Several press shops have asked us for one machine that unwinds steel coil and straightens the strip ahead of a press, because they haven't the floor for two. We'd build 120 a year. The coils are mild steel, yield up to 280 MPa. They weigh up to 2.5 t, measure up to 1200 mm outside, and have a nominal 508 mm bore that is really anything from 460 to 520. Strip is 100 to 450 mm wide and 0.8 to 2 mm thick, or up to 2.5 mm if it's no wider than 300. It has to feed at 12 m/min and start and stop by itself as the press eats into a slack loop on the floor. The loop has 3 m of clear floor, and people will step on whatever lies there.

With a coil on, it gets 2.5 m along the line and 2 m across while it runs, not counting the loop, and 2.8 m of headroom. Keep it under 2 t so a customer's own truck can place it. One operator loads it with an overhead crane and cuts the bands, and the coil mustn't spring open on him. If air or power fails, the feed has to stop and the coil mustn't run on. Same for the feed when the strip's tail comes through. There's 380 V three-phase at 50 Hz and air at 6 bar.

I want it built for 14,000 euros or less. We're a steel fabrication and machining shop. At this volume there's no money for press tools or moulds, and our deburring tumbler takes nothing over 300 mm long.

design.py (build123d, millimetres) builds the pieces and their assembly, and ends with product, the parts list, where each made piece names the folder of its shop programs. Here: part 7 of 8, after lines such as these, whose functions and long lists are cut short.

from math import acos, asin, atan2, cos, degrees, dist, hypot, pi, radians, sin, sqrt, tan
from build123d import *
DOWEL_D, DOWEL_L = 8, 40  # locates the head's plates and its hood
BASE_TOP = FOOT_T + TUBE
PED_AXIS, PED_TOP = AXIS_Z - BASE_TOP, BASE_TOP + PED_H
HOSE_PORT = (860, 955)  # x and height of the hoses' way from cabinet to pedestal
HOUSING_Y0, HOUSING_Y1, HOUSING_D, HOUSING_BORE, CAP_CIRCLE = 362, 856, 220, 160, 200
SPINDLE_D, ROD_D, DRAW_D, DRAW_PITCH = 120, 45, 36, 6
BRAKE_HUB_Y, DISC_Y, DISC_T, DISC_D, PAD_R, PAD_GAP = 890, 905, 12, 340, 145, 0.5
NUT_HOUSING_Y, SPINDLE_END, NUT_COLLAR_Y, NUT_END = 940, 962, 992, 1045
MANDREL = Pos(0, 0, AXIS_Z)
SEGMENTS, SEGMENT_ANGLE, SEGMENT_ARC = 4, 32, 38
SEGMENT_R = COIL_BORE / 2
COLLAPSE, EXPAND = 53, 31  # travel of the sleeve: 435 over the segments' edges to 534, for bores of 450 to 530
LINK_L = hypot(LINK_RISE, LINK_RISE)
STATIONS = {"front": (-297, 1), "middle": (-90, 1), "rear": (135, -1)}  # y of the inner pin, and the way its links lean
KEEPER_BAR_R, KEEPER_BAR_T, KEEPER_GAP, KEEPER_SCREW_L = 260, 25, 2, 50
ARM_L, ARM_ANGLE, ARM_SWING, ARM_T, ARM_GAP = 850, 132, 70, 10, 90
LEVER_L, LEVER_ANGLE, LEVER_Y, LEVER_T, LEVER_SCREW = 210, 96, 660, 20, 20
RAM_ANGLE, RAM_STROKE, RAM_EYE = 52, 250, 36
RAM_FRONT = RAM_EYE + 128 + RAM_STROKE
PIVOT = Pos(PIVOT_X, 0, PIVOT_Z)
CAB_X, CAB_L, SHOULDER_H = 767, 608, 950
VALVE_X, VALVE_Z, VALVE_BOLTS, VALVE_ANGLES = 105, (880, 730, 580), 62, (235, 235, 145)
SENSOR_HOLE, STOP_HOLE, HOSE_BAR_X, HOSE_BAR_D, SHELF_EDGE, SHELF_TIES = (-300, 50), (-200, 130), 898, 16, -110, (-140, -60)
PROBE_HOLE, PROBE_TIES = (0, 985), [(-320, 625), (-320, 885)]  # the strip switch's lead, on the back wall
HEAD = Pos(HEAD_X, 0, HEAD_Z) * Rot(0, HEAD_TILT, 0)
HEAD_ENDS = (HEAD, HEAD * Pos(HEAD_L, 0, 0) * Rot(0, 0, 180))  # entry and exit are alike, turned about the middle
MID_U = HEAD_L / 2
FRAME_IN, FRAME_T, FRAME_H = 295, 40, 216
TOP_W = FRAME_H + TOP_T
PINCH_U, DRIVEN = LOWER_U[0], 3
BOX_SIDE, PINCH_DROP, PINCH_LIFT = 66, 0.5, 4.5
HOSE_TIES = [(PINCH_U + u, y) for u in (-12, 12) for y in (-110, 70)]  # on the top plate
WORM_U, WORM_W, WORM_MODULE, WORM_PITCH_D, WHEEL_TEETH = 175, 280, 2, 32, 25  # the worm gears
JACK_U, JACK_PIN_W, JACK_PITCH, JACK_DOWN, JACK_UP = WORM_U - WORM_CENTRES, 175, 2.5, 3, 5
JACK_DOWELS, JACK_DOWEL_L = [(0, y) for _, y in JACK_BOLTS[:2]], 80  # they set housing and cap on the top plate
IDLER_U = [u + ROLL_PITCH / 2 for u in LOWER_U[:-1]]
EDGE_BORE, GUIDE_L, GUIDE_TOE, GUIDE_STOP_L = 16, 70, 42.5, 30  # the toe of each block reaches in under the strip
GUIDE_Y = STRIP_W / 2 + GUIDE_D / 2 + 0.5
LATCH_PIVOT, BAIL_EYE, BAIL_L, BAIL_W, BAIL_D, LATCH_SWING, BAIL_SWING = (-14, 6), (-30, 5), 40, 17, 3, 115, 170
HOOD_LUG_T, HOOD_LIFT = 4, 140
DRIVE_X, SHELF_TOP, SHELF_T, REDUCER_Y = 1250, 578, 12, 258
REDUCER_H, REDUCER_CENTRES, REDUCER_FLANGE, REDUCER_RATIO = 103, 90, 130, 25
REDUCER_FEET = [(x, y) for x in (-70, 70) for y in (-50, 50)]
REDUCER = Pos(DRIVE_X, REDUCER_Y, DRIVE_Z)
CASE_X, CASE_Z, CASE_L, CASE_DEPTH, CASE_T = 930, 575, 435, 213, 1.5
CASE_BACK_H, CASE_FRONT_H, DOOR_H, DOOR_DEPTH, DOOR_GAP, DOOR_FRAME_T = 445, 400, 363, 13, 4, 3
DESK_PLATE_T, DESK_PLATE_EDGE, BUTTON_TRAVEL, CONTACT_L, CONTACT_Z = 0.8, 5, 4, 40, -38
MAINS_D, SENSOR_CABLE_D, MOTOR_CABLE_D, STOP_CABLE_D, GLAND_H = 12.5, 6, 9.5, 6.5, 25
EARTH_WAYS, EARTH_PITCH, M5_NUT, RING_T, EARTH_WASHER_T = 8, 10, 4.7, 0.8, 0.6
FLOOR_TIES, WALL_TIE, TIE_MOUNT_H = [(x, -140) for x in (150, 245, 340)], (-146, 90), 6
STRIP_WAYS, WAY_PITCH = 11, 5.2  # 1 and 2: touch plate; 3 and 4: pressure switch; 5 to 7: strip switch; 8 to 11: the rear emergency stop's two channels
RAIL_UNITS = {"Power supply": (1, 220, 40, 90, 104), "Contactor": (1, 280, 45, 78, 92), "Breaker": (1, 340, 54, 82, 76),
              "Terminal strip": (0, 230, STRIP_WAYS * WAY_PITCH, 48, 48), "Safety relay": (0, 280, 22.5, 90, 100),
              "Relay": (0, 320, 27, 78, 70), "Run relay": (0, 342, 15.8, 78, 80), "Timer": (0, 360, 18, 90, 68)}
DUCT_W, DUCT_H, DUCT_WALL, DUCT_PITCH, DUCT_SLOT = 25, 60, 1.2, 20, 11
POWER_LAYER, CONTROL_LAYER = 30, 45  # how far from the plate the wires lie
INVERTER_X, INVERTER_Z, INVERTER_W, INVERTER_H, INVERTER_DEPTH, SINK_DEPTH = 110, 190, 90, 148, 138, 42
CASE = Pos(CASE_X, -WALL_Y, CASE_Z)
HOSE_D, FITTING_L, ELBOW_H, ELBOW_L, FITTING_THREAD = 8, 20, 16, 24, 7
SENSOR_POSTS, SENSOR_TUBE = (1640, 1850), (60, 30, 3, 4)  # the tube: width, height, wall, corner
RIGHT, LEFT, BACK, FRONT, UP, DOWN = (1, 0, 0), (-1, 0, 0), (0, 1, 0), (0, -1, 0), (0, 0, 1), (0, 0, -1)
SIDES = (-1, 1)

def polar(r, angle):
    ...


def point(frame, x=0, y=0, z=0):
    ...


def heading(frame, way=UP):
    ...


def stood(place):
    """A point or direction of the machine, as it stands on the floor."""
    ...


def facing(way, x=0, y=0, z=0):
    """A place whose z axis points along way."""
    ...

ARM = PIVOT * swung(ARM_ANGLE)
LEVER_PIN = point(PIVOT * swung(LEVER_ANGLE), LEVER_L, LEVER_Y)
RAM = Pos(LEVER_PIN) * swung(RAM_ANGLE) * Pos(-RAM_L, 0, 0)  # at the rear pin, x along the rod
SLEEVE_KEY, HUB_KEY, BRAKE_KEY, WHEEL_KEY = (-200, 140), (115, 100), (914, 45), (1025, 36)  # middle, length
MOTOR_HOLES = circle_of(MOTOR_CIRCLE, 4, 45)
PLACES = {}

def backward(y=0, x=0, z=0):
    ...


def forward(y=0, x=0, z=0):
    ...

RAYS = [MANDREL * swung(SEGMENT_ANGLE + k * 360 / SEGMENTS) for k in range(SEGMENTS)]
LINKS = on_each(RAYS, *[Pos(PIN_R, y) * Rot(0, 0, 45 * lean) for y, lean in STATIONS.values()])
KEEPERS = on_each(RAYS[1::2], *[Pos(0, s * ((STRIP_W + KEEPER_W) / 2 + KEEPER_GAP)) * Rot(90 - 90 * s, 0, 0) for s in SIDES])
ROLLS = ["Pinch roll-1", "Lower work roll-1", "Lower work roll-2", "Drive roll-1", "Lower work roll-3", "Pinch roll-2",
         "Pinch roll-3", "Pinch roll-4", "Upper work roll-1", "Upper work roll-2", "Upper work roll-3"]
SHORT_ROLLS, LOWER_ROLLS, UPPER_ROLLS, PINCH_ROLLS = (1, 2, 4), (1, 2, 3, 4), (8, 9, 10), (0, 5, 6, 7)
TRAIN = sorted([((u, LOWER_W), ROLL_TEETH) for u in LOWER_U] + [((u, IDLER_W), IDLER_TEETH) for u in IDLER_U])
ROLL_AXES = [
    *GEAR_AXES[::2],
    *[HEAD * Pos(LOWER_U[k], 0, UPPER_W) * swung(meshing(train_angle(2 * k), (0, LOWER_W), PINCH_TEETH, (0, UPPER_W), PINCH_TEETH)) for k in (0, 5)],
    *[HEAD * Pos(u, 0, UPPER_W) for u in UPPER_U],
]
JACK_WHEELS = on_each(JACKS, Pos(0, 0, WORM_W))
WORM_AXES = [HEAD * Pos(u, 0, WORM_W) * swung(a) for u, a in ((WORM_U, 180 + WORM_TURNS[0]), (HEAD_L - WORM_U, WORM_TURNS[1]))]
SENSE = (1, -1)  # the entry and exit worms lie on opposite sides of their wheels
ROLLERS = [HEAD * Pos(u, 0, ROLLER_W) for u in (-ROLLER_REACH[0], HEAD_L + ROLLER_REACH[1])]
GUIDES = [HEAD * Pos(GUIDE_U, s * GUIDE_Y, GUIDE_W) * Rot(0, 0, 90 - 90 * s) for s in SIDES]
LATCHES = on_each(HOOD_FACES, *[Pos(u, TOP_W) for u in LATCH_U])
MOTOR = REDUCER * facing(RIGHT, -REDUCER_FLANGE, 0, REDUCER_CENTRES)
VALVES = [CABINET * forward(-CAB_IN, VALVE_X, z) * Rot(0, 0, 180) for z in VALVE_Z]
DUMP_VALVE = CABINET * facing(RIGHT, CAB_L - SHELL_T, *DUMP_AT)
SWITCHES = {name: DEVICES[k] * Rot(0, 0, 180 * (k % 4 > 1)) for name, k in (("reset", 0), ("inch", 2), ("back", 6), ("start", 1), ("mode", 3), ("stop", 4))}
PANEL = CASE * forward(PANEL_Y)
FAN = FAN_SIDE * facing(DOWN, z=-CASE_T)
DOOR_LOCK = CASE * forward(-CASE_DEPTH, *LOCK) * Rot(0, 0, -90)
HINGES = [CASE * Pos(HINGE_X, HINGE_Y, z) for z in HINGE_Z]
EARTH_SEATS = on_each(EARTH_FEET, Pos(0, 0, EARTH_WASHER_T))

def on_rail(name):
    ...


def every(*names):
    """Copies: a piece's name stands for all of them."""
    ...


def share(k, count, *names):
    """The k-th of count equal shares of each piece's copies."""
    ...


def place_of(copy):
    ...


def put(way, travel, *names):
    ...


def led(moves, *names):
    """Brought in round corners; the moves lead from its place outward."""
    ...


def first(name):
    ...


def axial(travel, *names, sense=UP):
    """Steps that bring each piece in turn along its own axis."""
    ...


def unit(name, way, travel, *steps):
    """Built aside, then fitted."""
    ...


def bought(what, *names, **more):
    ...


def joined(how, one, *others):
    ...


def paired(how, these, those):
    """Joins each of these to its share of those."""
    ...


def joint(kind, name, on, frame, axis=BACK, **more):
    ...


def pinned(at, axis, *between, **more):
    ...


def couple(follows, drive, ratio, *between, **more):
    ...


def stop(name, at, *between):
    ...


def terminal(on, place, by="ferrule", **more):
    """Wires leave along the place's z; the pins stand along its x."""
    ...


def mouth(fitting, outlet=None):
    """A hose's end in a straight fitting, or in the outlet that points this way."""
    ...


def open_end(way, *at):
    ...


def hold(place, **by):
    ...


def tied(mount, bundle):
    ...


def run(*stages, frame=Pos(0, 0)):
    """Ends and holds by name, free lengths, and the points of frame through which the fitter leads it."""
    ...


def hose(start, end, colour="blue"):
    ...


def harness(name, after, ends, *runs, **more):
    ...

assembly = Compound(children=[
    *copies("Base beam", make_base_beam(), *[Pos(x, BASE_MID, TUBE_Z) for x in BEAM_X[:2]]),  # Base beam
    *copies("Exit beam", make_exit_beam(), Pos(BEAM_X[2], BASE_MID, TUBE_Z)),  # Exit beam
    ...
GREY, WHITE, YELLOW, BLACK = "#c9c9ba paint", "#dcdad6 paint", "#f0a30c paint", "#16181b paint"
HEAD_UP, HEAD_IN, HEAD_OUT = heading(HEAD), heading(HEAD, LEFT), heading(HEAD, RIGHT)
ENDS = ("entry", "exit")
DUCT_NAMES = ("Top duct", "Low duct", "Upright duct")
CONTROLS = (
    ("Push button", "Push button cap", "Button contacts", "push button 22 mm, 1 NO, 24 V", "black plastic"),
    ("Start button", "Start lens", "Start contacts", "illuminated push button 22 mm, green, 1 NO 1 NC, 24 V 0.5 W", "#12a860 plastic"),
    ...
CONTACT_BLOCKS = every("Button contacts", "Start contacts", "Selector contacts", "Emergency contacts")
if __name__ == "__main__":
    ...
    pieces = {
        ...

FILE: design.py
        **bought("ISO10511 M4", "Fan nut"),
        **bought("toothed lock washer DIN 6797 A 5.3", "Earth washer", material="spring steel", finish="zinc steel"),
        **bought("ISO4032 M5", "Earth nut", "Earth locknut", "Touch terminal nut"),
        **bought("ISO7040 M6", "Touch plate nut"),
        **bought("ISO4032 M8", "Plate nut"),
        **bought("ISO7040 M8", "Pane nut"),
        **bought("ISO7040 M12", "Clevis nut", "Worm box nut"),
        **bought("ISO4032 M16", "Link nut", finish=YELLOW),
        **bought("ISO4032 M36", "Draw rod nut", finish=YELLOW),
        **bought("ISO4035 M16", "Pressure locknut"),
        **bought("ISO4035 M20x1.5", "Fork locknut", finish=GREY),
        **bought("ISO7040 M20", "Jack stop nut"),
        **bought("ISO7089 M4", "Scale washer"),
        **bought("ISO7089 M8", "Pane washer", "Tensioner washer"),
        **bought("ISO7089 M12", "Clevis washer", "Shoe washer"),
        **bought("ISO7089 M20", "Pillow bearing washer"),
        **bought(f"ISO2338 5x{GUIDE_STOP_L}", "Guide stop pin"),
        **bought("ISO2338 5x26", "Worm pin"),
        **bought("ISO2338 5x32", "Handwheel pin"),
        **bought(f"ISO2338 {DOWEL_D}x{DOWEL_L}", "Frame dowel", "Deck dowel", "Hood dowel"),
        **bought(f"ISO2338 {DOWEL_D}x{JACK_DOWEL_L}", "Jack dowel"),
    }

    # ---- What moves
    ROLL_NAMES = ["entry lower pinch", "lower roll 1", "lower roll 2", "feed", "lower roll 4", "exit lower pinch",
                  "entry upper pinch", "exit upper pinch", "upper roll 1", "upper roll 2", "upper roll 3"]
    ROLL_CARRIERS = ["frame"] * 6 + ["entry pinch lift", "exit pinch lift"] + ["roll blocks"] * 3
    ROLL_SEATS = ["Front frame-1", "Rear frame-1"] * 2 + every("Pinch box")  # of the pinch rolls' needle bearings
    ROLL_KEYS = dict(zip((*SHORT_ROLLS, *PINCH_ROLLS, DRIVEN), every("Short key", "Long key", "Drive roll key")))
    INNER_WHEELS = every(*every("Roll gear")[:DRIVEN], "Drive gear", *every("Roll gear")[DRIVEN:], "Gear spacer")
    OUTER_WHEELS = dict(zip((*PINCH_ROLLS, DRIVEN), every("Pinch gear", "Roll sprocket")))
    OUTER_RINGS = every("Roll bearing outer")
    TRAIN_NAMES = [(f"idler {k // 2 + 1}", f"Idler gear-{k // 2 + 1}") if k % 2 else (ROLL_NAMES[k // 2], INNER_WHEELS[k // 2]) for k in range(len(TRAIN))]
    LINK_NAMES = [f"{station} links {k + 1}" for k in range(SEGMENTS) for station in STATIONS]
    VALVE_NAMES, GUIDE_NAMES = ("arm valve", "pinch valve", "brake valve"), ("front edge guide", "rear edge guide")
    BRAKES = dict(zip(("brake", "inner brake"), every("Brake pad")))
    KEEPER_NAMES = [f"{side} keeper {k}" for k in (1, 2) for side in ("front", "rear")]
    OFF_COIL, OFF_FRONT, OFF_REAR = 470, 520, 190  # travels that take coil and keepers off the segments
    KEEPERS_OFF = dict(zip(KEEPER_NAMES, 2 * (OFF_FRONT, OFF_REAR)))
    UNLOADED = {**KEEPERS_OFF, "coil": OFF_COIL}
    UNLATCHED = {f"{name} {k + 1}": s * LATCH_SWING for k in range(len(LATCHES)) for name, s in zip(("bail", "latch"), SIDES)}
    GUIDE_RANGE = (2.5 + GUIDE_TOE - GUIDE_Y, FRAME_IN + GUIDE_TOE - GUIDE_L - GUIDE_Y)  # strip from 60 to 505 wide
    CONTROL_NAMES = ("reset button", "inch button", "back button", "start button", "emergency stop", "rear emergency stop", "selector", "main switch")
    CONTROL_PAIRS = dict(zip(CONTROL_NAMES, [pair for fixed, moving, *_ in CONTROLS for pair in zip(every(moving), every(fixed))]))

    def on_roll(k, group, *names):
        """The k-th roll's copies of pieces that only this group of rolls has."""
        return share(group.index(k), len(group), *names) if k in group else []

    def under_segment(k):
        """What is welded under the k-th segment."""
        return share(k, SEGMENTS, "Segment rib") + share(k // 2, 2, "Keeper stop") * (k % 2)

    def roll_body(k):
        rings = [*on_roll(k, PINCH_ROLLS, "Roll bearing inner", "Thrust washer", "Gear collar"), *on_roll(k, LOWER_ROLLS, "Lower bearing inner", "Work roll collar"),
                 *on_roll(k, UPPER_ROLLS, "Upper bearing inner")]
        geared = [ROLL_KEYS[k], INNER_WHEELS[k], f"Gear washer-{k + 1}", f"Gear screw-{k + 1}"] if k in ROLL_KEYS else []
        return [ROLLS[k], *rings, *geared, *([OUTER_WHEELS[k]] if k in OUTER_WHEELS else [])]

    bodies = {
        "frame": ["Base beam-1"],
        "spindle": every("Spindle", "Front bearing cone", "Rear bearing cone", "Spindle locknut", "Brake disc", "Brake key", "Nut housing",
                         "Draw thrust race", "Sleeve key", "Mandrel hub", "Hub lug", "Hub key", "Hub set screw", "Tab washer", "Housing set screw", "Housing nipple"),
        "coil": every("Coil"),
        "expansion": every("Sleeve", "Sleeve lug", "End plate", "End plate screw", "Draw rod", "Draw rod key", "Draw rod nut", "Rod stop", "Rod stop screw", "Grease nipple-7"),
        "expansion wheel": every("Expansion nut", "Draw thrust ring", "Expansion wheel", "Expansion wheel key", "Expansion wheel screw"),
        **{name: share(k, len(LINKS), "Link", "Link pin", "Link nut") for k, name in enumerate(LINK_NAMES)},
        **{f"segment {k + 1}": [f"Segment-{k + 1}", *under_segment(k)] for k in range(SEGMENTS)},
        **{name: share(k, 4, "Keeper frame", "Keeper bar", "Keeper hook", "Keeper screw") for k, name in enumerate(KEEPER_NAMES)},
        "arm": every("Arm shaft", "Arm plate", "Arm hub", "Arm hub screw", "Arm spacer", "Wheel axle", "Arm bolt", "Wheel bearing inner", "Arm key", "Lever key",
                     "Arm set screw", "Arm clamp bolt", "Flange bearing insert", "Pillow bearing insert", "Insert set screw", "Arm lever", "Lever hub"),
        "arm wheel": every("Wheel centre", "Wheel tread", "Wheel bearing outer"),
        "arm cylinder": every("Arm cylinder", "Arm check valve", "Arm throttle", "Cylinder pin", "Clevis washer-2", "Clevis nut-2"),
        "arm piston": every("Arm piston", "Rod fork", "Fork locknut", "Fork pin", "Clevis washer-1", "Clevis nut-1"),
        **{name: [pad] for name, pad in BRAKES.items()},
        **{name: roll_body(k) for k, name in enumerate(ROLL_NAMES)},
        **{f"idler {k + 1}": share(k, len(IDLER_U), "Idler gear", "Idler bearing") for k in range(len(IDLER_U))},
        "entry pinch lift": every("Pinch box-1", "Pinch box-2", "Pinch piston", *OUTER_RINGS[4:6]),
        "exit pinch lift": every("Pinch box-3", "Pinch box-4", *OUTER_RINGS[6:]),
        "roll blocks": every("Front roll block", "Rear roll block", "Block tie", "Block tie screw", "Upper bearing outer", "Depth vernier",
                             *share(1, 2, "Scale washer", "Scale screw")),
        **{f"{end} depth": share(k, 2, "Jack screw", "Jack pin", "Jack set screw", "Jack stop nut") for k, end in enumerate(ENDS)},
        **{f"{end} handwheel": share(k, 2, "Worm shaft", "Worm", "Worm pin", "Worm thrust bearing", "Handwheel", "Handwheel pin") for k, end in enumerate(ENDS)},
        **{f"worm wheel {k + 1}": share(k, 4, "Worm wheel", "Jack thrust ring") for k in range(4)},
        **{f"{end} roller": share(k, 2, "Guide roller", "Roller bearing outer") for k, end in enumerate(ENDS)},
        **{name: share(k, 2, "Guide block", "Guide pin", "Guide clamp screw") for k, name in enumerate(GUIDE_NAMES)},
        **{f"edge roller {k + 1}": share(k, 2, "Edge roller") for k in range(2)},
        "drive shaft": every("Drive shaft", "Worm box output", "Drive shaft key", "Sprocket key", "Sprocket shim", "Drive sprocket", *share(4, 5, "Gear washer", "Gear screw")),
        "motor": every("Motor shaft", "Worm box input"),
        **{name: share(k, 3, "Valve rotor", "Valve lever", "Valve lever screw") for k, name in enumerate(VALVE_NAMES)},
        "hood": every("Hood", "Hood front", "Hood rear", "Hood lug", "Hood handle", "Hood handle screw", "Latch catch", *every("Latch screw", "Latch nut")[2::3]),
        **{f"latch {k + 1}": [lever] for k, lever in enumerate(every("Latch lever"))},
        **{f"bail {k + 1}": [bail] for k, bail in enumerate(every("Latch bail"))},
        "dump valve": every("Dump valve knob"),
        "fan": every("Fan rotor"),
        "box door": every("Box door", "Hinge socket", "Door lock", "Lock nut", "Door earth stud", "Earth washer-4", "Earth nut-4", "Earth locknut-4"),
        "door lock": every("Lock barrel", "Lock cam", "Lock cam screw"),
        **{name: [moving] for name, (moving, _) in CONTROL_PAIRS.items()},
    }

    joints = [
        joint("hinge", "spindle", "frame", MANDREL * Pos(0, (HOUSING_Y0 + HOUSING_Y1) / 2)),
        joint("slide", "expansion", "spindle", MANDREL * Pos(0, SLEEVE_KEY[0]), range=(-COLLAPSE, EXPAND), after=UNLOADED),
        joint("hinge", "expansion wheel", "spindle", MANDREL * Pos(0, NUT_END - 50)),
        *[joint("hinge", name, "spindle" if name.startswith("rear") else "expansion", link, heading(link)) for name, link in zip(LINK_NAMES, LINKS)],
        *[joint("hinge", f"segment {k + 1}", LINK_NAMES[3 * k], link * Pos(LINK_L, 0), heading(link)) for k, link in enumerate(LINKS[::3])],
        *[joint("slide", name, f"segment {2 * (k // 2 + 1)}", KEEPERS[k] * Pos(SEGMENT_R, 0), (FRONT, BACK)[k % 2], range=(-KEEPER_GAP, KEEPERS_OFF[name]),
                comes_out=True, holds_by=[f"Keeper screw-{k + 1}", f"Segment-{2 * (k // 2 + 1)}"]) for k, name in enumerate(KEEPER_NAMES)],
        # A crane carries the coil, and the mandrel is collapsed before it slides
        joint("slide", "coil", "spindle", MANDREL, FRONT, range=(-KEEPER_GAP, OFF_COIL), comes_out=True, after=dict.fromkeys(KEEPER_NAMES[::2], OFF_FRONT)),
        *[joint("slide", name, "frame", place_of(pad), heading(place_of(pad), DOWN), range=(0, PAD_GAP)) for name, pad in BRAKES.items()],
        joint("hinge", "arm", "frame", PIVOT * Pos(0, LEVER_Y), FRONT, range=(0, ARM_SWING), after=UNLOADED),  # a full coil stops it sooner
        joint("hinge", "arm wheel", "arm", ARM * Pos(ARM_L, 0)),
        joint("hinge", "arm cylinder", "frame", RAM),
        joint("slide", "arm piston", "arm cylinder", RAM * Pos(RAM_FRONT, 0), heading(RAM, LEFT), range=(0, RAM_STROKE)),
        joint("slide", "entry pinch lift", "frame", ROLL_AXES[6], HEAD_UP, range=(-PINCH_DROP, PINCH_LIFT)),
        joint("slide", "exit pinch lift", "frame", ROLL_AXES[7], HEAD_UP, range=(-PINCH_DROP, PINCH_LIFT), holds_by="load"),  # the strip lifts it against its springs
        *[joint("slide", f"{end} depth", "frame", frame * Pos(JACK_U, 0, TOP_W), HEAD_UP, range=(-JACK_DOWN, JACK_UP)) for end, frame in zip(ENDS, HEAD_ENDS)],
        joint("hinge", "roll blocks", "entry depth", HEAD * Pos(JACK_U, 0, JACK_PIN_W)),
        *[joint("hinge", f"worm wheel {k + 1}", "frame", wheel, HEAD_UP) for k, wheel in enumerate(JACK_WHEELS)],

        *[joint("hinge", f"{end} handwheel", "frame", axis) for end, axis in zip(ENDS, WORM_AXES)],
        *[joint("hinge", *roll) for roll in zip(ROLL_NAMES, ROLL_CARRIERS, ROLL_AXES)],
        *[joint("hinge", f"idler {k + 1}", "frame", place) for k, place in enumerate(PLACES["Idler gear"])],
        joint("hinge", "drive shaft", "frame", REDUCER),
        joint("hinge", "motor", "frame", MOTOR, RIGHT),
        *[joint("hinge", f"{end} roller", "frame", axis) for end, axis in zip(ENDS, ROLLERS)],
        *[joint("slide", name, "frame", GUIDES[k], (0, SIDES[k], 0), range=GUIDE_RANGE, holds_by=[f"Guide clamp screw-{k + 1}", f"Guide bar-{2 - k}"])
          for k, name in enumerate(GUIDE_NAMES)],
        *[joint("hinge", f"edge roller {k + 1}", name, PLACES["Edge roller"][k], HEAD_UP) for k, name in enumerate(GUIDE_NAMES)],
        *[joint("hinge", name, "frame", VALVES[k], FRONT, range=(min(VALVE_ANGLES) - VALVE_ANGLES[k], max(VALVE_ANGLES) - VALVE_ANGLES[k]),
                holds_by=share(k, 3, "Valve rotor", "Hand valve")) for k, name in enumerate(VALVE_NAMES)],
        joint("hinge", "dump valve", "frame", DUMP_VALVE, RIGHT, range=(0, 90), holds_by=every("Dump valve knob", "Dump valve")),  # its detents are inside
        # The hood lies on its dowels by its weight and is latched down; two hands lift it off
        joint("slide", "hood", "frame", HEAD * Pos(MID_U, 0, TOP_W), HEAD_UP, range=(0, HOOD_LIFT), comes_out=True, holds_by="hand", after=UNLATCHED),
        # The sprung bail, past centre, presses each lever onto its base
        *[joint("hinge", f"latch {k + 1}", "frame", latch * Pos(0, *LATCH_PIVOT), heading(latch, LEFT), range=(0, LATCH_SWING),
                holds_by=share(k, len(LATCHES), "Latch lever", "Toggle latch")) for k, latch in enumerate(LATCHES)],
        *[joint("hinge", f"bail {k + 1}", f"latch {k + 1}", eye, heading(eye, LEFT), range=(-BAIL_SWING, 0)) for k, eye in enumerate(PLACES["Latch bail"])],
        joint("hinge", "fan", "frame", FAN, RIGHT),
        joint("hinge", "box door", "frame", HINGES[0], UP, range=(0, 210), holds_by="hand", after={"door lock": 90}),
        joint("hinge", "door lock", "box door", DOOR_LOCK, range=(0, 90), holds_by=["Lock barrel-1", "Door lock-1"]),
        # Springs inside return the four buttons; the emergency stops latch, and the two rotary switches have detents
        *[joint(kind, name, "frame", place_of(pair[1]), heading(place_of(pair[1]), DOWN), range=(0, end), holds_by=pair)
          for (name, pair), (kind, end) in zip(CONTROL_PAIRS.items(), 6 * [("slide", BUTTON_TRAVEL)] + 2 * [("hinge", 90)])],
    ]

    loops = [
        *[pinned(point(link, LINK_L), heading(link), name, f"segment {k // 3 + 1}") for k, (name, link) in enumerate(zip(LINK_NAMES, LINKS)) if k % 3],
        pinned(LEVER_PIN, BACK, "arm piston", "arm"),
        pinned(point(HEAD_ENDS[1], JACK_U, 0, JACK_PIN_W), BACK, "roll blocks", "exit depth", type="slot", along=stood(HEAD_OUT)),
    ]

    def mesh(k, driver):
        return couple(TRAIN_NAMES[k][0], TRAIN_NAMES[driver][0], -TRAIN[driver][1] / TRAIN[k][1], TRAIN_NAMES[k][1], TRAIN_NAMES[driver][1])

    couples = [
        {"follows": "drive shaft", "drive": "feed", "between": ["Drive sprocket-1", "Roll sprocket-1"], "belt": "Chain-1"},
        couple("motor", "drive shaft", REDUCER_RATIO, "Worm box input-1", "Worm box output-1", unit=True),
        *[mesh(k, k + 1) for k in range(2 * DRIVEN - 1, -1, -1)],
        *[mesh(k, k - 1) for k in range(2 * DRIVEN + 1, len(TRAIN))],
        *[couple(f"{end} upper pinch", f"{end} lower pinch", -1, f"Pinch gear-{k + 3}", f"Pinch gear-{k + 1}") for k, end in enumerate(ENDS)],
        couple("expansion wheel", "expansion", -360 / DRAW_PITCH, "Expansion nut-1", "Draw rod-1"),
        *[couple(f"worm wheel {k + 1}", f"{ENDS[k // 2]} depth", -360 / JACK_PITCH, *share(k, 4, "Worm wheel", "Jack screw")) for k in range(4)],
        *[couple(f"{end} handwheel", f"worm wheel {2 * k + 1}", -SENSE[k] * WHEEL_TEETH, *share(2 * k, 4, "Worm", "Worm wheel")) for k, end in enumerate(ENDS)],
    ]

    stops = [
        stop("expansion", -COLLAPSE, "Rod stop-1", "Expansion nut-1"),
        stop("expansion", EXPAND, "End plate-1", "Spindle-1"),
        stop("hood", 0, "Hood-1", "Top plate-1"),
        *[stop(f"latch {k + 1}", 0, *share(k, len(LATCHES), "Latch lever", "Toggle latch")) for k in range(len(LATCHES))],
        *[stop(f"{end} pinch lift", at, f"Pinch box-{2 * k + 1}", on) for k, end in enumerate(ENDS) for at, on in ((-PINCH_DROP, "Front frame-1"), (PINCH_LIFT, "Top plate-1"))],
        *[stop(f"{end} depth", -JACK_DOWN, *share(2 * k, 4, "Jack stop nut", "Jack cap")) for k, end in enumerate(ENDS)],
        *[stop(f"{end} depth", JACK_UP, f"Jack screw-{2 * k + 1}", "Top plate-1") for k, end in enumerate(ENDS)],
        *[stop(name, at, f"Guide block-{k + 1}", on) for k, name in enumerate(GUIDE_NAMES) for at, on in zip(GUIDE_RANGE, ("Guide stop pin-1", f"Entry bracket-{k + 1}"))],
    ]

    # ---- Welds are MAG fillets, TIG on hood and control box; keys, dowels, bushes, seals and bearing rings are pressed in.
    # Gear screws, idler studs, guide pins, link nuts, the pinch rods, the shoe's bolt, the box's studs, the draw rod's nut and screw and all set screws get thread locker.
    LATCH_SHEETS = 2 * every("Front cover", "Front cover", "Hood front") + 2 * every("Gear guard", "Gear guard", "Hood rear")
    joins = [
        *joined("weld", "Base beam-1", "Base rail", "Base gusset", "Foot plate-1", "Foot plate-2", "Base pad-1", "Pedestal shell"),
        *joined("weld", "Base beam-2", "Base rail", "Short rail", "Base pad-3", "Base pad-4", "Cabinet front", "Cabinet operator side"),
        *joined("weld", "Exit beam-1", "Short rail", "Foot plate-3", "Foot plate-4", "Cabinet operator side", "Cabinet drive side", "Sensor pad"),
        *joined("weld", "Middle beam-1", "Base rail-1", "Base rail-2", "Base pad-2"),
        *paired("weld", every("Tube cap"), every("Base beam", "Exit beam")),
        *joined("weld", "Base rail-2", "Base gusset", "Bulkhead"),
        *joined("weld", "Base rail-3", "Bulkhead"),
        *joined("weld", "Pedestal front-1", "Pedestal shell", "Bulkhead", "Spindle tube", "Base beam", "Base rail-2", "Short rail-1", "Cabinet drive side"),
        *joined("weld", "Pedestal rear-1", "Pedestal shell", "Bulkhead", "Spindle tube", "Base beam", "Base rail-3", "Short rail-2"),
        *joined("weld", "Pedestal shell-1", "Bulkhead", "Post front", "Post side", "Post back", "Cylinder lug", "Lifting lug"),
        *[j for side in every("Post side") for j in joined("weld", side, "Post front", "Post back", "Post shelf")],
        *[j for side in every("Cabinet operator side", "Cabinet drive side") for j in joined("weld", side, "Cabinet front", "Cabinet back", "Cabinet floor", "Cabinet deck", "Drive shelf", "Hose bar")],
        *joined("weld", "Bulkhead bar-1", "Bulkhead"),
        *joined("weld", "Cabinet back-1", "Drive shelf"), *joined("glue", "Cabinet back-1", "Cabinet tie mount"),
        *joined("weld", "Cabinet operator side-1", "Frame earth stud"),
        *joined("weld", "Sleeve-1", "Sleeve lug"),
        *joined("weld", "Mandrel hub-1", "Hub lug"),
        *paired("weld", every("Segment rib"), every("Segment")),
        *paired("weld", every("Keeper stop"), every("Segment")[1::2]),
        *paired("weld", every("Keeper bar"), every("Keeper frame")),
        *paired("weld", every("Keeper hook"), every("Keeper frame")),
        *joined("weld", "Lever hub-1", "Arm lever"),
        *paired("weld", every("Bracket foot"), every("Entry bracket", "Exit bracket")),
        *joined("weld", "Hood-1", "Hood front", "Hood rear", "Hood lug"),
        *joined("weld", "Control box-1", "Control desk", "Gland plate", "Door frame", "Hinge pin"),
        *joined("weld", "Gland plate-1", "Door frame"),
        *joined("glue", "Door frame-1", "Door seal"),
        *joined("weld", "Box door-1", "Hinge socket", "Door earth stud"),
        *paired("glue", every("Tie mount"), every(*3 * ["Gland plate"], "Control box", *2 * ["Control desk"], *2 * ["Control box"])),
        *paired("glue", every("Hose tie mount"), every(*len(HOSE_TIES) * ["Top plate"], "Front frame")),
        *joined("weld", "Sensor arm-1", "Sensor flange", "Sensor foot"), *joined("glue", "Sensor arm-1", "Sensor tie mount"),
        *joined("weld", "Touch plate-1", "Touch plate stud", "Touch terminal stud", "Touch foot stud"),
        *joined("press", "Spindle-1", "Front bearing cone", "Rear bearing cone", "Brake key", "Sleeve key", "Hub key"),
        *joined("press", "Spindle tube-1", "Front bearing cup", "Rear bearing cup"),
        *paired("press", every("Front shaft seal", "Rear shaft seal"), every("Front cap", "Rear cap")),
        *joined("press", "Expansion nut-1", "Expansion wheel key", "Draw thrust ring"),
        *joined("press", "Arm shaft-1", "Arm key", "Lever key"),
        *joined("press", "Wheel axle-1", "Wheel bearing inner"),
        *joined("press", "Wheel centre-1", "Wheel bearing outer"),
        *paired("press", every("Roll bearing inner", "Lower bearing inner", "Upper bearing inner"), [ROLLS[k] for k in PINCH_ROLLS + LOWER_ROLLS + UPPER_ROLLS]),
        *paired("press", OUTER_RINGS, ROLL_SEATS),
        *[[key, ROLLS[k], "press"] for k, key in ROLL_KEYS.items()],
        *paired("press", every("Link pin"), every("Link")[::2]),
        *joined("press", "Draw rod-1", "Draw rod key"),
        *joined("press", "Guide bar-2", "Guide stop pin"),
        *joined("press", "Air unit-1", "Regulator lock ring", "Gauge dial"),  # they come fitted to the unit
        *[[nut, LATCH_SHEETS[k], "press"] for k, nut in enumerate(every("Latch nut"))],  # they clinch into the sheet
        *paired("press", every("Idler bearing"), every("Idler gear")),
        *paired("press", every("Frame dowel"), every("Head tie")),
        *paired("press", every("Deck dowel"), every("Head tie")),
        *joined("press", "Top plate-1", "Hood dowel", "Jack dowel"),
        *paired("press", every("Worm pin"), every("Worm shaft")),
        *paired("press", every("Handwheel pin"), every("Worm shaft")),
        *paired("press", every("Roller bearing inner"), every("Roller axle")),
        *paired("press", every("Roller bearing outer"), every("Guide roller")),
        *joined("press", "Drive shaft-1", "Drive shaft key", "Sprocket key"),
        *joined("snap", "DIN rail-1", "Safety relay", "Relay", "Run relay", "Timer", "Terminal strip"),
        *joined("snap", "DIN rail-2", "Breaker", "Contactor", "Power supply"),
        *[[f"{name} lid-1", f"{name}-1", "snap"] for name in DUCT_NAMES],
    ]

    # ---- Order of assembly
    OUT_OF_CABINET = (-650, 0, 0)

    def roll_unit(k, way, travel):
        needles = axial(120, *[on_roll(k, PINCH_ROLLS, name) for name in ("Thrust washer", "Roll bearing inner")])
        rings = on_roll(k, LOWER_ROLLS, "Lower bearing inner", "Lower bearing outer") + on_roll(k, UPPER_ROLLS, "Upper bearing inner", "Upper bearing outer")
        return unit(ROLL_NAMES[k] + " unit", way, travel, first(ROLLS[k]), *(needles or [put(FRONT, 60, *rings[::2]), put(BACK, 160, *rings[1::2])]))

    def with_rings(seat):
        return [first(seat), *axial(60, [ring for ring, home in zip(OUTER_RINGS, ROLL_SEATS) if home == seat], sense=DOWN)]

    def keyed(*names):
        return axial(20, *names, sense=RIGHT)

    def welded_lugs(hub, lugs):
        return [first(hub), *axial(60, lugs, sense=RIGHT)]

    def pin_steps(end):
        return [*axial(80, every("Link pin")[end::2]), *axial(20, every("Link nut")[end::2])]

    def clinched(*sheets):
        return axial(10, [nut for nut, sheet in zip(every("Latch nut"), LATCH_SHEETS) if sheet in every(*sheets)])

    def roller_steps(k):
        brackets, feet = every(("Entry bracket", "Exit bracket")[k]), share(k, 2, "Bracket foot")
        away, ways = (HEAD_IN, HEAD_OUT)[k], ((FRONT, BACK), (BACK, FRONT))[k]
        guides = unit("edge guides", BACK, 60, first("Guide bar-2"), *axial(30, "Guide stop pin"),
                      put(FRONT, 250, "Guide block-1"), put(BACK, 250, "Guide block-2"), put(FRONT, 600, "Guide bar-1"), *axial(100, "Edge roller", "Guide pin", "Guide clamp screw"))
        sides = [unit(f"{ENDS[k]} bracket {n + 1}", ways[n], 60, first(brackets[n]), put(-Vector(away), 30, feet[n])) for n in range(2)]
        bearings = [put(way, 80, *share(2 * k + n, 4, "Roller bearing inner", "Roller bearing outer")) for n, way in enumerate((FRONT, BACK))]
        return unit(f"{ENDS[k]} table", away, 200, first(f"Roller axle-{k + 1}"), put(FRONT, 600, f"Guide roller-{k + 1}"), *bearings,
                    *sides[0], *([] if k else guides), *sides[1], *axial(40, share(k, 2, "Axle bolt"), [] if k else "Guide bar screw"))

    frame_steps = [
        first("Base beam-1"), put(RIGHT, 100, "Base rail"), put(UP, 100, "Middle beam"), put(RIGHT, 100, "Base beam-2"), put(RIGHT, 100, "Short rail"),
        put(RIGHT, 100, "Exit beam"), put(UP, 30, "Base gusset"), *axial(20, "Tube cap", "Sensor pad"), put(DOWN, 30, "Foot plate", "Base pad"),
        *unit("pedestal", UP, 100, first("Pedestal front"), put(BACK, 100, "Pedestal shell"), put(BACK, 500, "Bulkhead"), put(BACK, 520, "Spindle tube", "Bulkhead bar"),
              put(BACK, 50, "Pedestal rear"), put(UP, 50, "Cylinder lug", "Lifting lug"),
              *unit("post", UP, 50, first("Post front"), put(BACK, 50, "Post side"), put(BACK, 50, "Post back"), put(UP, 250, "Post shelf"))),
        *unit("cabinet", UP, 1200, first("Cabinet drive side"), *[put(FRONT, 750, name) for name in
              ("Cabinet floor", "Cabinet back", "Drive shelf", "Cabinet deck", "Hose bar", "Cabinet front", "Cabinet operator side")]),
        *axial(20, "Frame earth stud", "Wall grommet-1", *[f"Shell grommet-{k}" for k in (1, 2, 5, 6)]), put(BACK, 20, "Wall grommet-3"),
        put(BACK, 500, "Wall grommet-2"), *[led([(x, 0, 0), (0, 300, 0)], f"Shell grommet-{k}") for k, x in ((3, 200), (4, -100))],
        *[led([(-20, 0, 0), (0, 60, 750 - z), (-CAB_L, 0, 0)], mount) for mount, (_, z) in zip(every("Cabinet tie mount"), PROBE_TIES)],
    ]
    spindle_steps = [
        put(FRONT, 80, "Front bearing cup"), put(BACK, 80, "Rear bearing cup"),
        *unit("spindle unit", FRONT, 700, first("Spindle"), put(BACK, 620, "Front bearing cone")),
        put(BACK, 170, "Rear bearing cone"), *axial(130, "Tab washer", "Spindle locknut"),
        *unit("front cap unit", FRONT, 700, first("Front cap"), put(FRONT, 20, "Front shaft seal")),
        *unit("rear cap unit", BACK, 130, first("Rear cap"), put(BACK, 20, "Rear shaft seal")),
        *axial(40, "Bearing cap screw", "Grease pipe", "Grease nipple-5", "Grease nipple-6"), *keyed("Brake key", "Hub key"), put(BACK, 100, "Brake disc"),
        put(RIGHT, 100, "Brake caliper", "Brake pad"), *axial(30, "Caliper screw", "Brake fitting"),
        *unit("hub", FRONT, 500, *welded_lugs("Mandrel hub", "Hub lug")), *axial(40, "Hub set screw"), *keyed("Sleeve key"),
        *unit("sleeve", FRONT, 250, *welded_lugs("Sleeve", "Sleeve lug")),
        *unit("draw rod unit", FRONT, 1450, first("Draw rod"), *keyed("Draw rod key")), put(FRONT, 60, "End plate"), *axial(40, "End plate screw", "Draw rod nut"),
        *axial(160, "Draw thrust race"),
        *unit("expansion nut unit", BACK, 160, first("Expansion nut"), put(FRONT, 30, "Draw thrust ring")), *axial(160, "Nut housing"),
        *axial(30, "Housing set screw", "Brake guard standoff"), put(BACK, 260, "Brake guard"), *axial(20, "Brake guard screw", "Housing nipple", "Grease nipple-7"),
        *keyed("Expansion wheel key"), *axial(100, "Expansion wheel", "Expansion wheel screw", "Rod stop", "Rod stop screw"),
        *[put(heading(ray, RIGHT), 120, *share(k, SEGMENTS, "Link")) for k, ray in enumerate(RAYS)], *pin_steps(0),
        *[step for k, ray in enumerate(RAYS) for step in unit(f"segment {k + 1} unit", heading(ray, RIGHT), 60, first(f"Segment-{k + 1}"), put(heading(ray, LEFT), 60, *under_segment(k)))],
        *pin_steps(1),
    ]
    block_steps = [
        first("Rear roll block"), put(FRONT, 60, "Block tie"), *[step for k in UPPER_ROLLS for step in roll_unit(k, FRONT, 700)],
        put(FRONT, 60, "Front roll block"), *axial(60, "Block tie screw", "Jack screw"),
        put(FRONT, 50, "Jack pin-1", "Jack pin-3"), put(BACK, 50, "Jack pin-2", "Jack pin-4"), *axial(20, "Jack set screw"),
    ]
    head_steps = [
        *with_rings("Rear frame-1"),
        *[step for k, end in enumerate(ENDS) for step in unit(f"{end} tie", FRONT, 60, first(f"Head tie-{k + 1}"), *axial(30, share(k, 2, "Frame dowel", "Deck dowel")))],
        *[step for k in range(6) for step in roll_unit(k, FRONT, 750)],
        *unit("front frame unit", FRONT, 60, *with_rings("Front frame-1")), *axial(60, "Head tie screw"),
        *unit("upper rolls", HEAD_UP, 130, *block_steps),
        *[step for k in range(2) for step in unit(f"{ENDS[k]} pinch", HEAD_UP, 260, *with_rings(f"Pinch box-{2 * k + 2}"), *roll_unit(6 + k, FRONT, 130),
                                                  *unit(f"{ENDS[k]} front box", FRONT, 60, *with_rings(f"Pinch box-{2 * k + 1}")))],
        *axial(160, "Top plate", "Top plate screw", "Hood dowel", "Jack dowel"),
        put(HEAD_UP, 180, "Pinch cylinder-1", "Pinch piston-1"), put(HEAD_UP, 180, "Pinch cylinder-2", "Pinch piston-2"),
        *axial(15, "Pinch tee", "Pinch fitting", "Hose tie mount"),
        *axial(160, "Pinch cylinder screw", "Pinch spring", "Spring plate", "Spring tower", "Tower screw", "Pressure locknut", "Pressure screw", "Jack housing", "Worm wheel"),
        *[step for k, (near, far) in enumerate(((FRONT, BACK), (BACK, FRONT))) for step in unit(
            f"{ENDS[k]} worm shaft", HEAD_UP, 120, first(f"Worm shaft-{k + 1}"),
            put(FRONT, 300, f"Worm shaft bush-{(2, 5)[k]}"), put(BACK, 120, f"Worm shaft bush-{(3, 8)[k]}"),
            put(FRONT, 300, f"Worm thrust bearing-{(2, 5)[k]}"), put(BACK, 120, f"Worm thrust bearing-{(3, 8)[k]}"),
            put(FRONT, 300, f"Worm-{2 * k + 1}"), put(BACK, 120, f"Worm-{2 * k + 2}"), *axial(40, share(k, 2, "Worm pin")),
            put(FRONT, 300, f"Worm thrust bearing-{(1, 6)[k]}"), put(BACK, 120, f"Worm thrust bearing-{(4, 7)[k]}"),
            put(FRONT, 300, f"Worm shaft bush-{(1, 6)[k]}"), put(BACK, 120, f"Worm shaft bush-{(4, 7)[k]}"))],
        *axial(130, "Jack thrust ring", "Jack thrust race", "Jack cap", "Jack cap screw", "Jack stop nut", every("Grease nipple")[:4]),
        *axial(130, "Gear collar", "Work roll collar"), *keyed("Short key", "Long key", "Drive roll key"), *axial(120, "Roll gear", "Drive gear", "Gear spacer"),
        put(BACK, 80, *every("Idler washer")[::2]),
        *[step for k in range(len(IDLER_U)) for step in unit(f"idler {k + 1} unit", BACK, 80, first(f"Idler gear-{k + 1}"), put(FRONT, 40, f"Idler bearing-{k + 1}"))],
        *axial(100, every("Idler washer")[1::2], "Idler stud", share(0, 2, "Pinch gear"), share(1, 2, "Pinch gear"),
               *[[f"{name}-{k + 1}" for k in ROLL_KEYS if k != DRIVEN] for name in ("Gear washer", "Gear screw")],
               "Roll sprocket", f"Gear washer-{DRIVEN + 1}", f"Gear screw-{DRIVEN + 1}"),
        *axial(40, "Scale washer", "Depth scale", "Depth vernier", "Scale screw", "Head tie bolt"),
        *unit("strip switch unit", HEAD_OUT, 80, first("Strip switch"), *axial(100, "Strip switch nut-1", "Strip switch plate", "Strip switch nut-2")),
        *axial(20, "Strip switch screw"), *roller_steps(0), *roller_steps(1), *axial(25, "Bracket screw"),
    ]
    drive_steps = [
        {"group": "gear motor", "steps": [
            {"put": every("Worm box", "Worm box input", "Worm box output")}, put(LEFT, 100, "Motor", "Motor shaft"),
            *[led([(26, 0, 0), (0, 2 * y, 0)], bolt) for bolt, (y, _) in zip(every("Motor bolt"), MOTOR_HOLES)]]},
        led([(0, -100, 0), OUT_OF_CABINET], "@gear motor"), *axial(60, "Worm box bolt"),
        *[led([(0, 0, 21), *([(22, y / 4, 0), (0, 0, 280), (0, -220, 0)] if x > 0 else []), OUT_OF_CABINET], nut) for nut, (x, y) in zip(every("Worm box nut"), REDUCER_FEET)],
        *unit("drive shaft unit", BACK, 230, first("Drive shaft"), *[put(BACK, 70, shim) for shim in every("Sprocket shim")], *keyed("Drive shaft key", "Sprocket key")),
        put(BACK, 70, "Drive sprocket"), *axial(60, every("Gear washer")[8:], every("Gear screw")[8:]), put(BACK, 20, "Tensioner slide"),
        *axial(60, "Tensioner washer", "Tensioner bolt", "Tensioner shoe", "Shoe washer", "Shoe bolt"), {"put": ["Chain-1"], "in_place": "opened"},
    ]
    cover_steps = [
        *axial(30, "Cover standoff", "Chain guard standoff"),
        *unit("front cover unit", FRONT, 220, first("Front cover"), *clinched("Front cover"), put(BACK, 90, "Window pane"), *axial(20, "Pane screw", "Pane washer", "Pane nut")),
        {"group": "gear guard unit", "steps": [first("Gear guard"), *clinched("Gear guard")]}, led([(0, 105, 0), Vector(HEAD_UP) * 300], "@gear guard unit"),
        *axial(20, "Head cover screw"), put(BACK, 100, "Chain guard"), *axial(20, "Chain guard screw"),
        *unit("hood unit", HEAD_UP, HOOD_LIFT, first("Hood"), put(FRONT, 30, "Hood front"), put(BACK, 30, "Hood rear"), *axial(20, "Hood lug", sense=DOWN),
              *clinched("Hood front", "Hood rear"), *axial(20, "Hood handle", "Hood handle screw")),
        *[step for k, latch in enumerate(LATCHES) for step in unit(
            f"latch {k + 1} unit", heading(latch), 20, {"put": share(k, len(LATCHES), "Toggle latch", "Latch lever", "Latch bail")},
            led([heading(latch, (0, -5, 0)), heading(latch, (0, 0, -20))], f"Latch catch-{k + 1}"))],
        *axial(45, "Latch screw", "Handwheel", "Handwheel pin"),
    ]
    arm_steps = [
        put(FRONT, 80, "Flange bearing", "Flange bearing insert"), *axial(50, "Flange bearing screw"), put(FRONT, 420, "Arm shaft"), *keyed("Arm key", "Lever key"),
        *unit("lever", BACK, 230, first("Lever hub"), put(FRONT, 60, "Arm lever")),
        put(BACK, 130, "Pillow bearing", "Pillow bearing insert"), *axial(55, "Pillow bearing washer", "Pillow bearing bolt"),
        *unit("arm unit", FRONT, 150, first("Arm plate-2"), put(FRONT, 30, "Arm hub", "Arm spacer"),
              *unit("wheel", FRONT, 120, {"put": every("Wheel centre", "Wheel tread")}, put(BACK, 40, "Wheel bearing inner-2", "Wheel bearing outer-2"),
                    put(FRONT, 100, "Wheel axle"), put(FRONT, 40, "Wheel bearing inner-1", "Wheel bearing outer-1")),
              put(FRONT, 30, "Arm plate-1"), *axial(40, "Arm hub screw", "Arm bolt")),
        *axial(20, "Arm set screw", "Arm clamp bolt", "Insert set screw"),
        *unit("arm cylinder unit", heading(RAM), 200, {"put": every("Arm cylinder", "Arm piston")}, *axial(60, "Fork locknut", "Rod fork")),
        *axial(90, "Cylinder pin", "Fork pin"), *axial(25, "Clevis washer", "Clevis nut", "Arm check valve", "Arm throttle"),
    ]
    VALVE_FITTINGS = [("Air elbow-5", "Air fitting-4"), ("Air tee-1", "Air fitting-5"), ("Air tee-2", "Port plug-1")]
    air_steps = [
        *[step for k, name in enumerate(VALVE_NAMES) for step in (
            {"group": name + " unit", "steps": [{"put": share(k, 3, "Hand valve", "Valve rotor")}, *axial(15, [*VALVE_FITTINGS[k], f"Air fitting-{k + 1}", f"Silencer-{k + 1}"])]},
            led([(0, 150, 0), (0, 0, -60), (-200, 0, 0)], f"@{name} unit"))],
        *axial(30, "Valve screw", "Valve lever", "Valve lever screw"),
        put(FRONT, 50, "Air unit", "Air bowl", "Regulator lock ring", "Gauge dial"), *axial(14, "Air unit screw", every("Air elbow")[:2]),
        {"group": "drag setting", "steps": [first("Brake regulator"), *axial(15, "Air elbow-3", "Air fitting-6")]},
        {"group": "shut-off", "steps": [{"put": every("Dump valve", "Dump valve knob")}, *axial(15, "Street tee", "Pressure switch", "Air elbow-4", "Non-return valve", "Silencer-4")]},
        led([OUT_OF_CABINET], "@shut-off"), led([(0, -150, 0), (-500, 0, 0)], "@drag setting"), *axial(50, "Regulator nut"),
    ]

    def controls(*names):
        return [put(heading(place_of(CONTROL_PAIRS[name][1])), 65, *CONTROL_PAIRS[name]) for name in names]

    def through_doorway(travel, *names, sense=UP):
        """In through the middle of the control box's doorway, then along its own axis."""
        steps = []
        for copy in every(*names):
            off = Vector(heading(place_of(copy), sense)) * travel
            across = Vector(point(CASE, CASE_L / 2, 0, DOOR_H / 2)) - place_of(copy).position - off
            steps.append(led([off, (across.X, 0, across.Z), (0, -CASE_DEPTH, 0)], copy))
        return steps

    UNDER_LINTEL = [(0, 0, -12), (0, -220, 0)]
    box_steps = [
        *axial(20, "Box stud", "Earth washer-5", "Earth nut-5"),
        *unit("control box unit", FRONT, 100, first("Control box"), put(DOWN, 30, "Gland plate"), put(FRONT, 40, "Door frame"), put(UP, 100, "Control desk"),
              put(RIGHT, 20, "Hinge pin"), *axial(20, "Desk plate", "Door seal"), *controls(*CONTROL_NAMES[:5], "selector"),
              *axial(65, "Blanking plug"), *through_doorway(65, *every("Tie mount")[4:], *every("Device nut")[:8]),
              *through_doorway(65, *CONTACT_BLOCKS[:len(SWITCHES)], sense=DOWN),
              *axial(40, "Switch gland"), *through_doorway(20, "Switch gland nut"),
              *axial(40, "Mains gland", "Sensor gland", "Motor gland", "Stop gland", "Mains gland nut", "Gland nut"),
              *axial(20, "Earth screw", every("Earth washer")[:3], every("Earth nut")[:3], every("Tie mount")[:4])),
        led([(0, -22, 0), *UNDER_LINTEL], "Plate spacer"),
        {"group": "panel", "steps": [first("Mounting plate"), *axial(70, "DIN rail", "DIN rail screw", "Earth bar", "Earth bar screw", *DUCT_NAMES, "Duct screw"),
                                     put(FRONT, 70, "Inverter", "Inverter heat sink"), *axial(70, "Inverter screw", *RAIL_UNITS)]},
        led([(0, -12, 0), *UNDER_LINTEL], "@panel"), *axial(30, "Plate nut"),
        led([(18, 0, 0), (0, 0, -20), *UNDER_LINTEL], "Fan", "Fan rotor"), *axial(40, "Fan guard", "Fan screw"), led([(12, 0, 0), (0, 0, -20), *UNDER_LINTEL], "Fan nut"),
        *controls("rear emergency stop", "main switch"), *through_doorway(65, "Device nut-9"), put(LEFT, 45, "Isolator block"),
        *[led([(0, 0, -150), (150, 0, 0), (0, 150, 0)], copy) for copy in ("Device nut-10", "Emergency contacts-2")],
        led([(0, -180, 0), (0, 0, 40), (0, -60, 0)], "Earth locknut-5"),
        *axial(12, every("Earth locknut")[:2], every("Touch terminal nut")[1::2], "Low duct lid", "Upright duct lid"), led([(0, -12, 0), *UNDER_LINTEL], "Top duct lid"),
        {"group": "door", "steps": [first("Box door"), put(RIGHT, 20, "Hinge socket"), put(FRONT, 30, "Door lock", "Lock barrel"), put(BACK, 30, "Lock nut"),
                                    *axial(20, "Door earth stud", "Earth washer-4", "Earth nut-4")]},
        {**put(UP, 25, "@door"), "turn": {"at": stood(HINGES[0].position), "axis": UP, "angle": 120}},
        # The door stands open while the cam and these nuts go on
        put(BACK, 12, "Lock cam"), put(BACK, 12, "Lock cam screw"), *axial(12, "Earth locknut-3", "Earth locknut-4"),
    ]
    sensor_steps = [
        *unit("loop sensor", RIGHT, 50, first("Sensor arm"), put(LEFT, 20, "Sensor flange"), put(DOWN, 30, "Sensor foot"),
              *axial(40, "Insulator", "Sensor tie mount"),
              *unit("touch plate unit", UP, 60, first("Touch plate"), *axial(25, "Touch plate stud", "Touch terminal stud", "Touch foot stud", every("Touch terminal nut")[::2], "Touch plate foot")),
              *axial(15, "Insulating washer", "Touch plate nut")),
        *axial(20, "Sensor flange screw"),
    ]

    def keeper_steps(*numbers):
        """Each goes on over its own end of the segment."""
        return [step for k in numbers for step in (
            {"group": f"keeper {k + 1}", "steps": [first(f"Keeper frame-{k + 1}"), put(FRONT, 40, *share(k, 4, "Keeper bar", "Keeper hook")),
                                                   *axial(KEEPER_SCREW_L, f"Keeper screw-{k + 1}")]},
            led([(0, OFF_REAR, 0), heading(KEEPERS[k], (120, 0, 0))], f"@keeper {k + 1}") if k % 2 else put(FRONT, 560, f"@keeper {k + 1}"))]

    # ---- Air, 6 bar: shop hose, filter-regulator, lubricator, non-return valve, lockable dump valve with soft start, pressure switch,
    # then the P ports of brake, pinch and arm valve in turn. The emergency stops leave the air on: the arm must go on holding the coil.
    # The arm valve feeds both ends of its cylinder through throttles. A check valve in the cap's port, piloted from the rod end, keeps the arm up
    # with the lever midway, if a hose bursts or if the air is dumped; its bleed button then lets the arm down through the throttle.
    # The pinch valve feeds both entry cylinders. Springs put the brake on; with its lever up, air eases it to the drag that its regulator sets.
    # The hoses inside the housings
    HOSE_Z, TIED_X = BASE_TOP + HOSE_PORT[1], HOSE_BAR_X - HOSE_BAR_D / 2 - 9
    SHELF_X, SHELF_Z = DRIVE_X + SHELF_EDGE, SHELF_TOP - SHELF_T / 2
    air_lines = [
        harness("Air supply", "Air elbow-2",
                {"unit": mouth("Air elbow-1", RIGHT), "union": {**hold(Pos(1000, -440, 170) * Rot(0, 112, 0)), "by": "splice"}, "shop": open_end(LEFT, 2350, -410, 5)},
                run("unit", 275, (860, -448, 252), "union", 1400, (1250, -440, 110), (1680, -420, 24), "shop"), cables=[hose("unit", "union"), hose("union", "shop", "black")]),
        harness("Air main", "Regulator nut-2", {"unit": mouth("Air elbow-2", RIGHT), "dump": mouth("Non-return valve-1")},
                run("unit", 635, (965, -410, 275), (1110, -425, 235), (1185, -412, 245), (1200, -368, 254), (1250, -300, 275), (1335, -290, 340), "dump"),
                cables=[hose("unit", "dump")]),
        harness("Valve feed", "Regulator nut-2", {"dump": mouth("Air elbow-4", RIGHT), "valves": mouth("Air tee-2", RIGHT)},
                run("dump", 545, (1100, -300, 515), (930, -292, 540), "valves"), cables=[hose("dump", "valves")]),
        harness("Pilot hose", "Brake fitting-1", {"rod end": mouth("Arm throttle-1", BACK), "pilot": mouth("Arm check valve-1", FRONT)},
                run("rod end", 380, "pilot"), cables=[hose("rod end", "pilot")]),
        *[harness(f"Air link {k + 1}", "Air elbow-2", {"lower": mouth(lower, LEFT), "upper": mouth(upper, RIGHT)}, run("lower", 103, "upper"), cables=[hose("lower", "upper")])
          for k, (lower, upper) in enumerate((("Air tee-2", "Air tee-1"), ("Air tee-1", "Air elbow-5")))],
        harness("Pinch hoses", "Air elbow-2",
                {"lift": mouth("Air fitting-5"), "press": mouth("Air fitting-2"), "rod end": mouth("Pinch tee-1", LEFT), "cap end": mouth("Pinch tee-2", LEFT)},
                run("lift", 390, (905, -150, 930), "bar"), run("press", 335, (905, -165, 950), "bar"), run("bar", 350, (55, -335, -75), (55, -350, -20), "tie", frame=HEAD),
                run("tie", 184, "rod end"), run("tie", 224, "cap end"),
                holds={"bar": hold(forward(-220, 2 * HOSE_BAR_X - TIED_X, HOSE_Z), tie="Hose bar-1"), "tie": tied("Hose tie mount-5", 14)},
                cables=[hose("lift", "rod end"), hose("press", "cap end")]),
        *[harness(f"Pinch cross hose {k + 1}", "Air elbow-2", {"front": mouth(f"Pinch tee-{k + 1}", RIGHT), "rear": mouth(f"Pinch fitting-{k + 1}")},
                  run("front", lengths[0], (HOSE_TIES[2 * k][0], -300, 350 + 20 * k), "first", lengths[1], "second", lengths[2], "rear", frame=HEAD),
                  holds={name: tied(mount, HOSE_D) for name, mount in zip(("first", "second"), every("Hose tie mount")[2 * k:])}, cables=[hose("front", "rear")])
          for k, lengths in enumerate(((330, 181, 187), (325, 181, 194)))],
        harness("Brake hose", "Brake fitting-1", {"regulator": mouth("Air fitting-6"), "caliper": mouth("Brake fitting-1")},
                run("regulator", 305, (215, 803, 850), (215, 846, 895), (215, 920, 915), "caliper"), cables=[hose("regulator", "caliper")]),
        harness("Pedestal hoses", "Brake fitting-1",
                {"raise": mouth("Air fitting-1"), "lower": mouth("Air fitting-4"), "brake": mouth("Air fitting-3"),
                 "cap end": mouth("Arm check valve-1", RIGHT), "rod end": mouth("Arm throttle-1", RIGHT), "regulator": mouth("Air elbow-3", RIGHT)},
                run("raise", 285, "first"), run("lower", 300, "first"), run("brake", 550, (865, -150, 800), (870, -120, 990), "first"),
                run("first", 111, "second", 111, "third", 600, (860, 368, HOSE_Z), (830, 560, HOSE_Z), (703, 611, HOSE_Z), "fork"),
                run("fork", 585, (490, 720, 1120), (472, 762, PED_TOP), (420, 740, 1350), "cap end"),
                run("fork", 700, (505, 720, 1120), (488, 762, PED_TOP), (540, 790, 1400), "rod end"),
                run("fork", 880, (273, 611, HOSE_Z), (190, 620, 950), (210, 690, 700), "regulator"),
                holds={**{name: hold(backward(y, TIED_X, HOSE_Z), tie="Hose bar-1") for name, y in (("first", -20), ("second", 90), ("third", 200))},
                       "fork": hold(facing(LEFT, 620, 595, HOSE_Z), tie="Bulkhead bar-1")},
                cables=[hose("raise", "cap end"), hose("lower", "rod end"), hose("brake", "regulator")]),
    ]

    # ---- Electrics; the wiring inside the housings
    # Supplies: 380 V three-phase, 6 A, from the shop by the mains cable, through isolator, breaker C10 and contactor to the inverter.
    #           24 V, 2.5 A, from the power supply behind the breaker; its 0 V is wired to the earth bar.
    # Earth: the mains cable's core goes to the earth bar. From there each has a wire of its own: the frame's welded stud, the box's two screws,
    #        the power supply, and the inverter, which passes it on to the motor. The door has a wire from the box.
    # Motor, 5 A: inverter output, motor cable. Fan: 24 V, control wiring.
    # Emergency stops, on the desk and by the stop cable on the pedestal: two channels, each through both, into the safety relay.
    #        Its outputs feed the inverter's safe-torque-off input and the contactor. It arms only as the reset button is pressed and let go,
    #        through NC contacts of start button, contactor and run relay: if one of them sticks, it stays off.
    # Pressure switch, by its cable: under 5 bar it takes the 24 V off the selector, and the feed stops.
    # Selector at hand: it picks the inverter's creep speed, 2 m/min, and the two inching buttons reach its forward and reverse inputs. Midway the feed is off.
    #        At automatic it feeds the strip switch, by that one's lead. With strip in the head, the start button pulls in the run relay, which holds itself,
    #        lights the button and lets the timer run the inverter forward, at the speed set on its keypad.
    #        The strip's tail, low air, the selector or an emergency stop drops the run relay, and only a new start brings it back.
    # Touch plate: the relay's sensing current runs out by one core of the sensor cable, through the plate and back by the other.
    #        The earthed strip, a broken core or a lost terminal drops the relay, and with it the timer and the feed.
    ON_BENCH, WIRED, BESIDE_ARM = "Timer-1", "Isolator block-1", -(SENSOR_TUBE[0] + SENSOR_CABLE_D) / 2 - TIE_MOUNT_H

    def row(name, way, layer, shift=0, **more):
        """Terminals on the upper (1) or lower (-1) shoulder of a unit on a rail."""
        return terminal(f"{name}-1", on_rail(name) * facing((0, way, 0), shift, way * RAIL_UNITS[name][3] / 2, layer), **more)

    def strip_ways(way, numbers):
        """Ways of the terminal strip by their numbers, which are the same on both its shoulders."""
        shifts = {str(n): (n - (STRIP_WAYS + 1) / 2) * WAY_PITCH for n in numbers}
        return row("Terminal strip", way, 26, sum(shifts.values()) / len(shifts), pins={n: row("Terminal strip", way, 26, x)["at"] for n, x in shifts.items()})

    def inverter_row(way, x, depth, **more):
        return terminal("Inverter-1", PANEL * facing((0, way, 0), x, INVERTER_Z + way * INVERTER_H / 2, depth), **more)

    def tiers(name, across, count):
        """Terminals that stand in tiers of so many on a narrow unit's upper shoulder."""
        middle = (count - 1) // across / 2
        return row(name, 1, CONTROL_LAYER, pins={
            str(k + 1): row(name, 1, CONTROL_LAYER + 10 * (k // across - middle), 5 * (k % across - (across - 1) / 2))["at"] for k in range(count)})

    def earth_way(number, **more):
        """The ways are counted from below."""
        return terminal("Earth bar-1", place_of("Earth bar-1") * facing(LEFT, -5, (number - (EARTH_WAYS + 1) / 2) * EARTH_PITCH, 9), **more)

    def dressed(*stages):
        """Bent by hand along the points, and cut to that length."""
        return {"via": run(*stages, frame=PANEL), "dressed": True}

    def ducted(duct, *stages):
        return {**dressed(*stages), "in": f"{duct} duct-1"}

    def turn_out(duct, x, way, layer, toward):
        """From a level duct's middle, running toward this side, out through its slot at x on the upper (1) or lower (-1) wall."""
        return (x - 12 * toward, duct[1] - way, layer), (x - 3 * toward, duct[1] + 2 * way, layer), (x, duct[1] + 12 * way, layer)

    def swept_out(duct, x, way):
        """A thick bundle's quarter circle from the right, out through a gap in the fingers."""
        return [(x + DUCT_PITCH - along, duct[1] + way * (DUCT_PITCH - across), CONTROL_LAYER) for across, along in (polar(DUCT_PITCH, a) for a in (45, 90))]

    def ring(stud, seat, way):
        """Between the two nuts of a stud."""
        return {"on": stud, "by": "ring M5", "at": stood(point(seat, z=M5_NUT)), "out": stood(way), "row": stood(heading(seat))}

    def earth_ring(k, way):
        return ring(every("Earth screw", "Door earth stud", "Frame earth stud")[k], EARTH_SEATS[k], way)

    def phases(net, start, end, amps=6, size="1.5 mm2 black"):
        return [[f"{net}{k}", f"{start}.{k}", f"{end}.{k}", size, amps] for k in (1, 2, 3)]

    def gland(name):
        return hold(place_of(name) * Pos(0, 0, 9), by=name)

    EARTH_WIRE = "2.5 mm2 green-yellow"
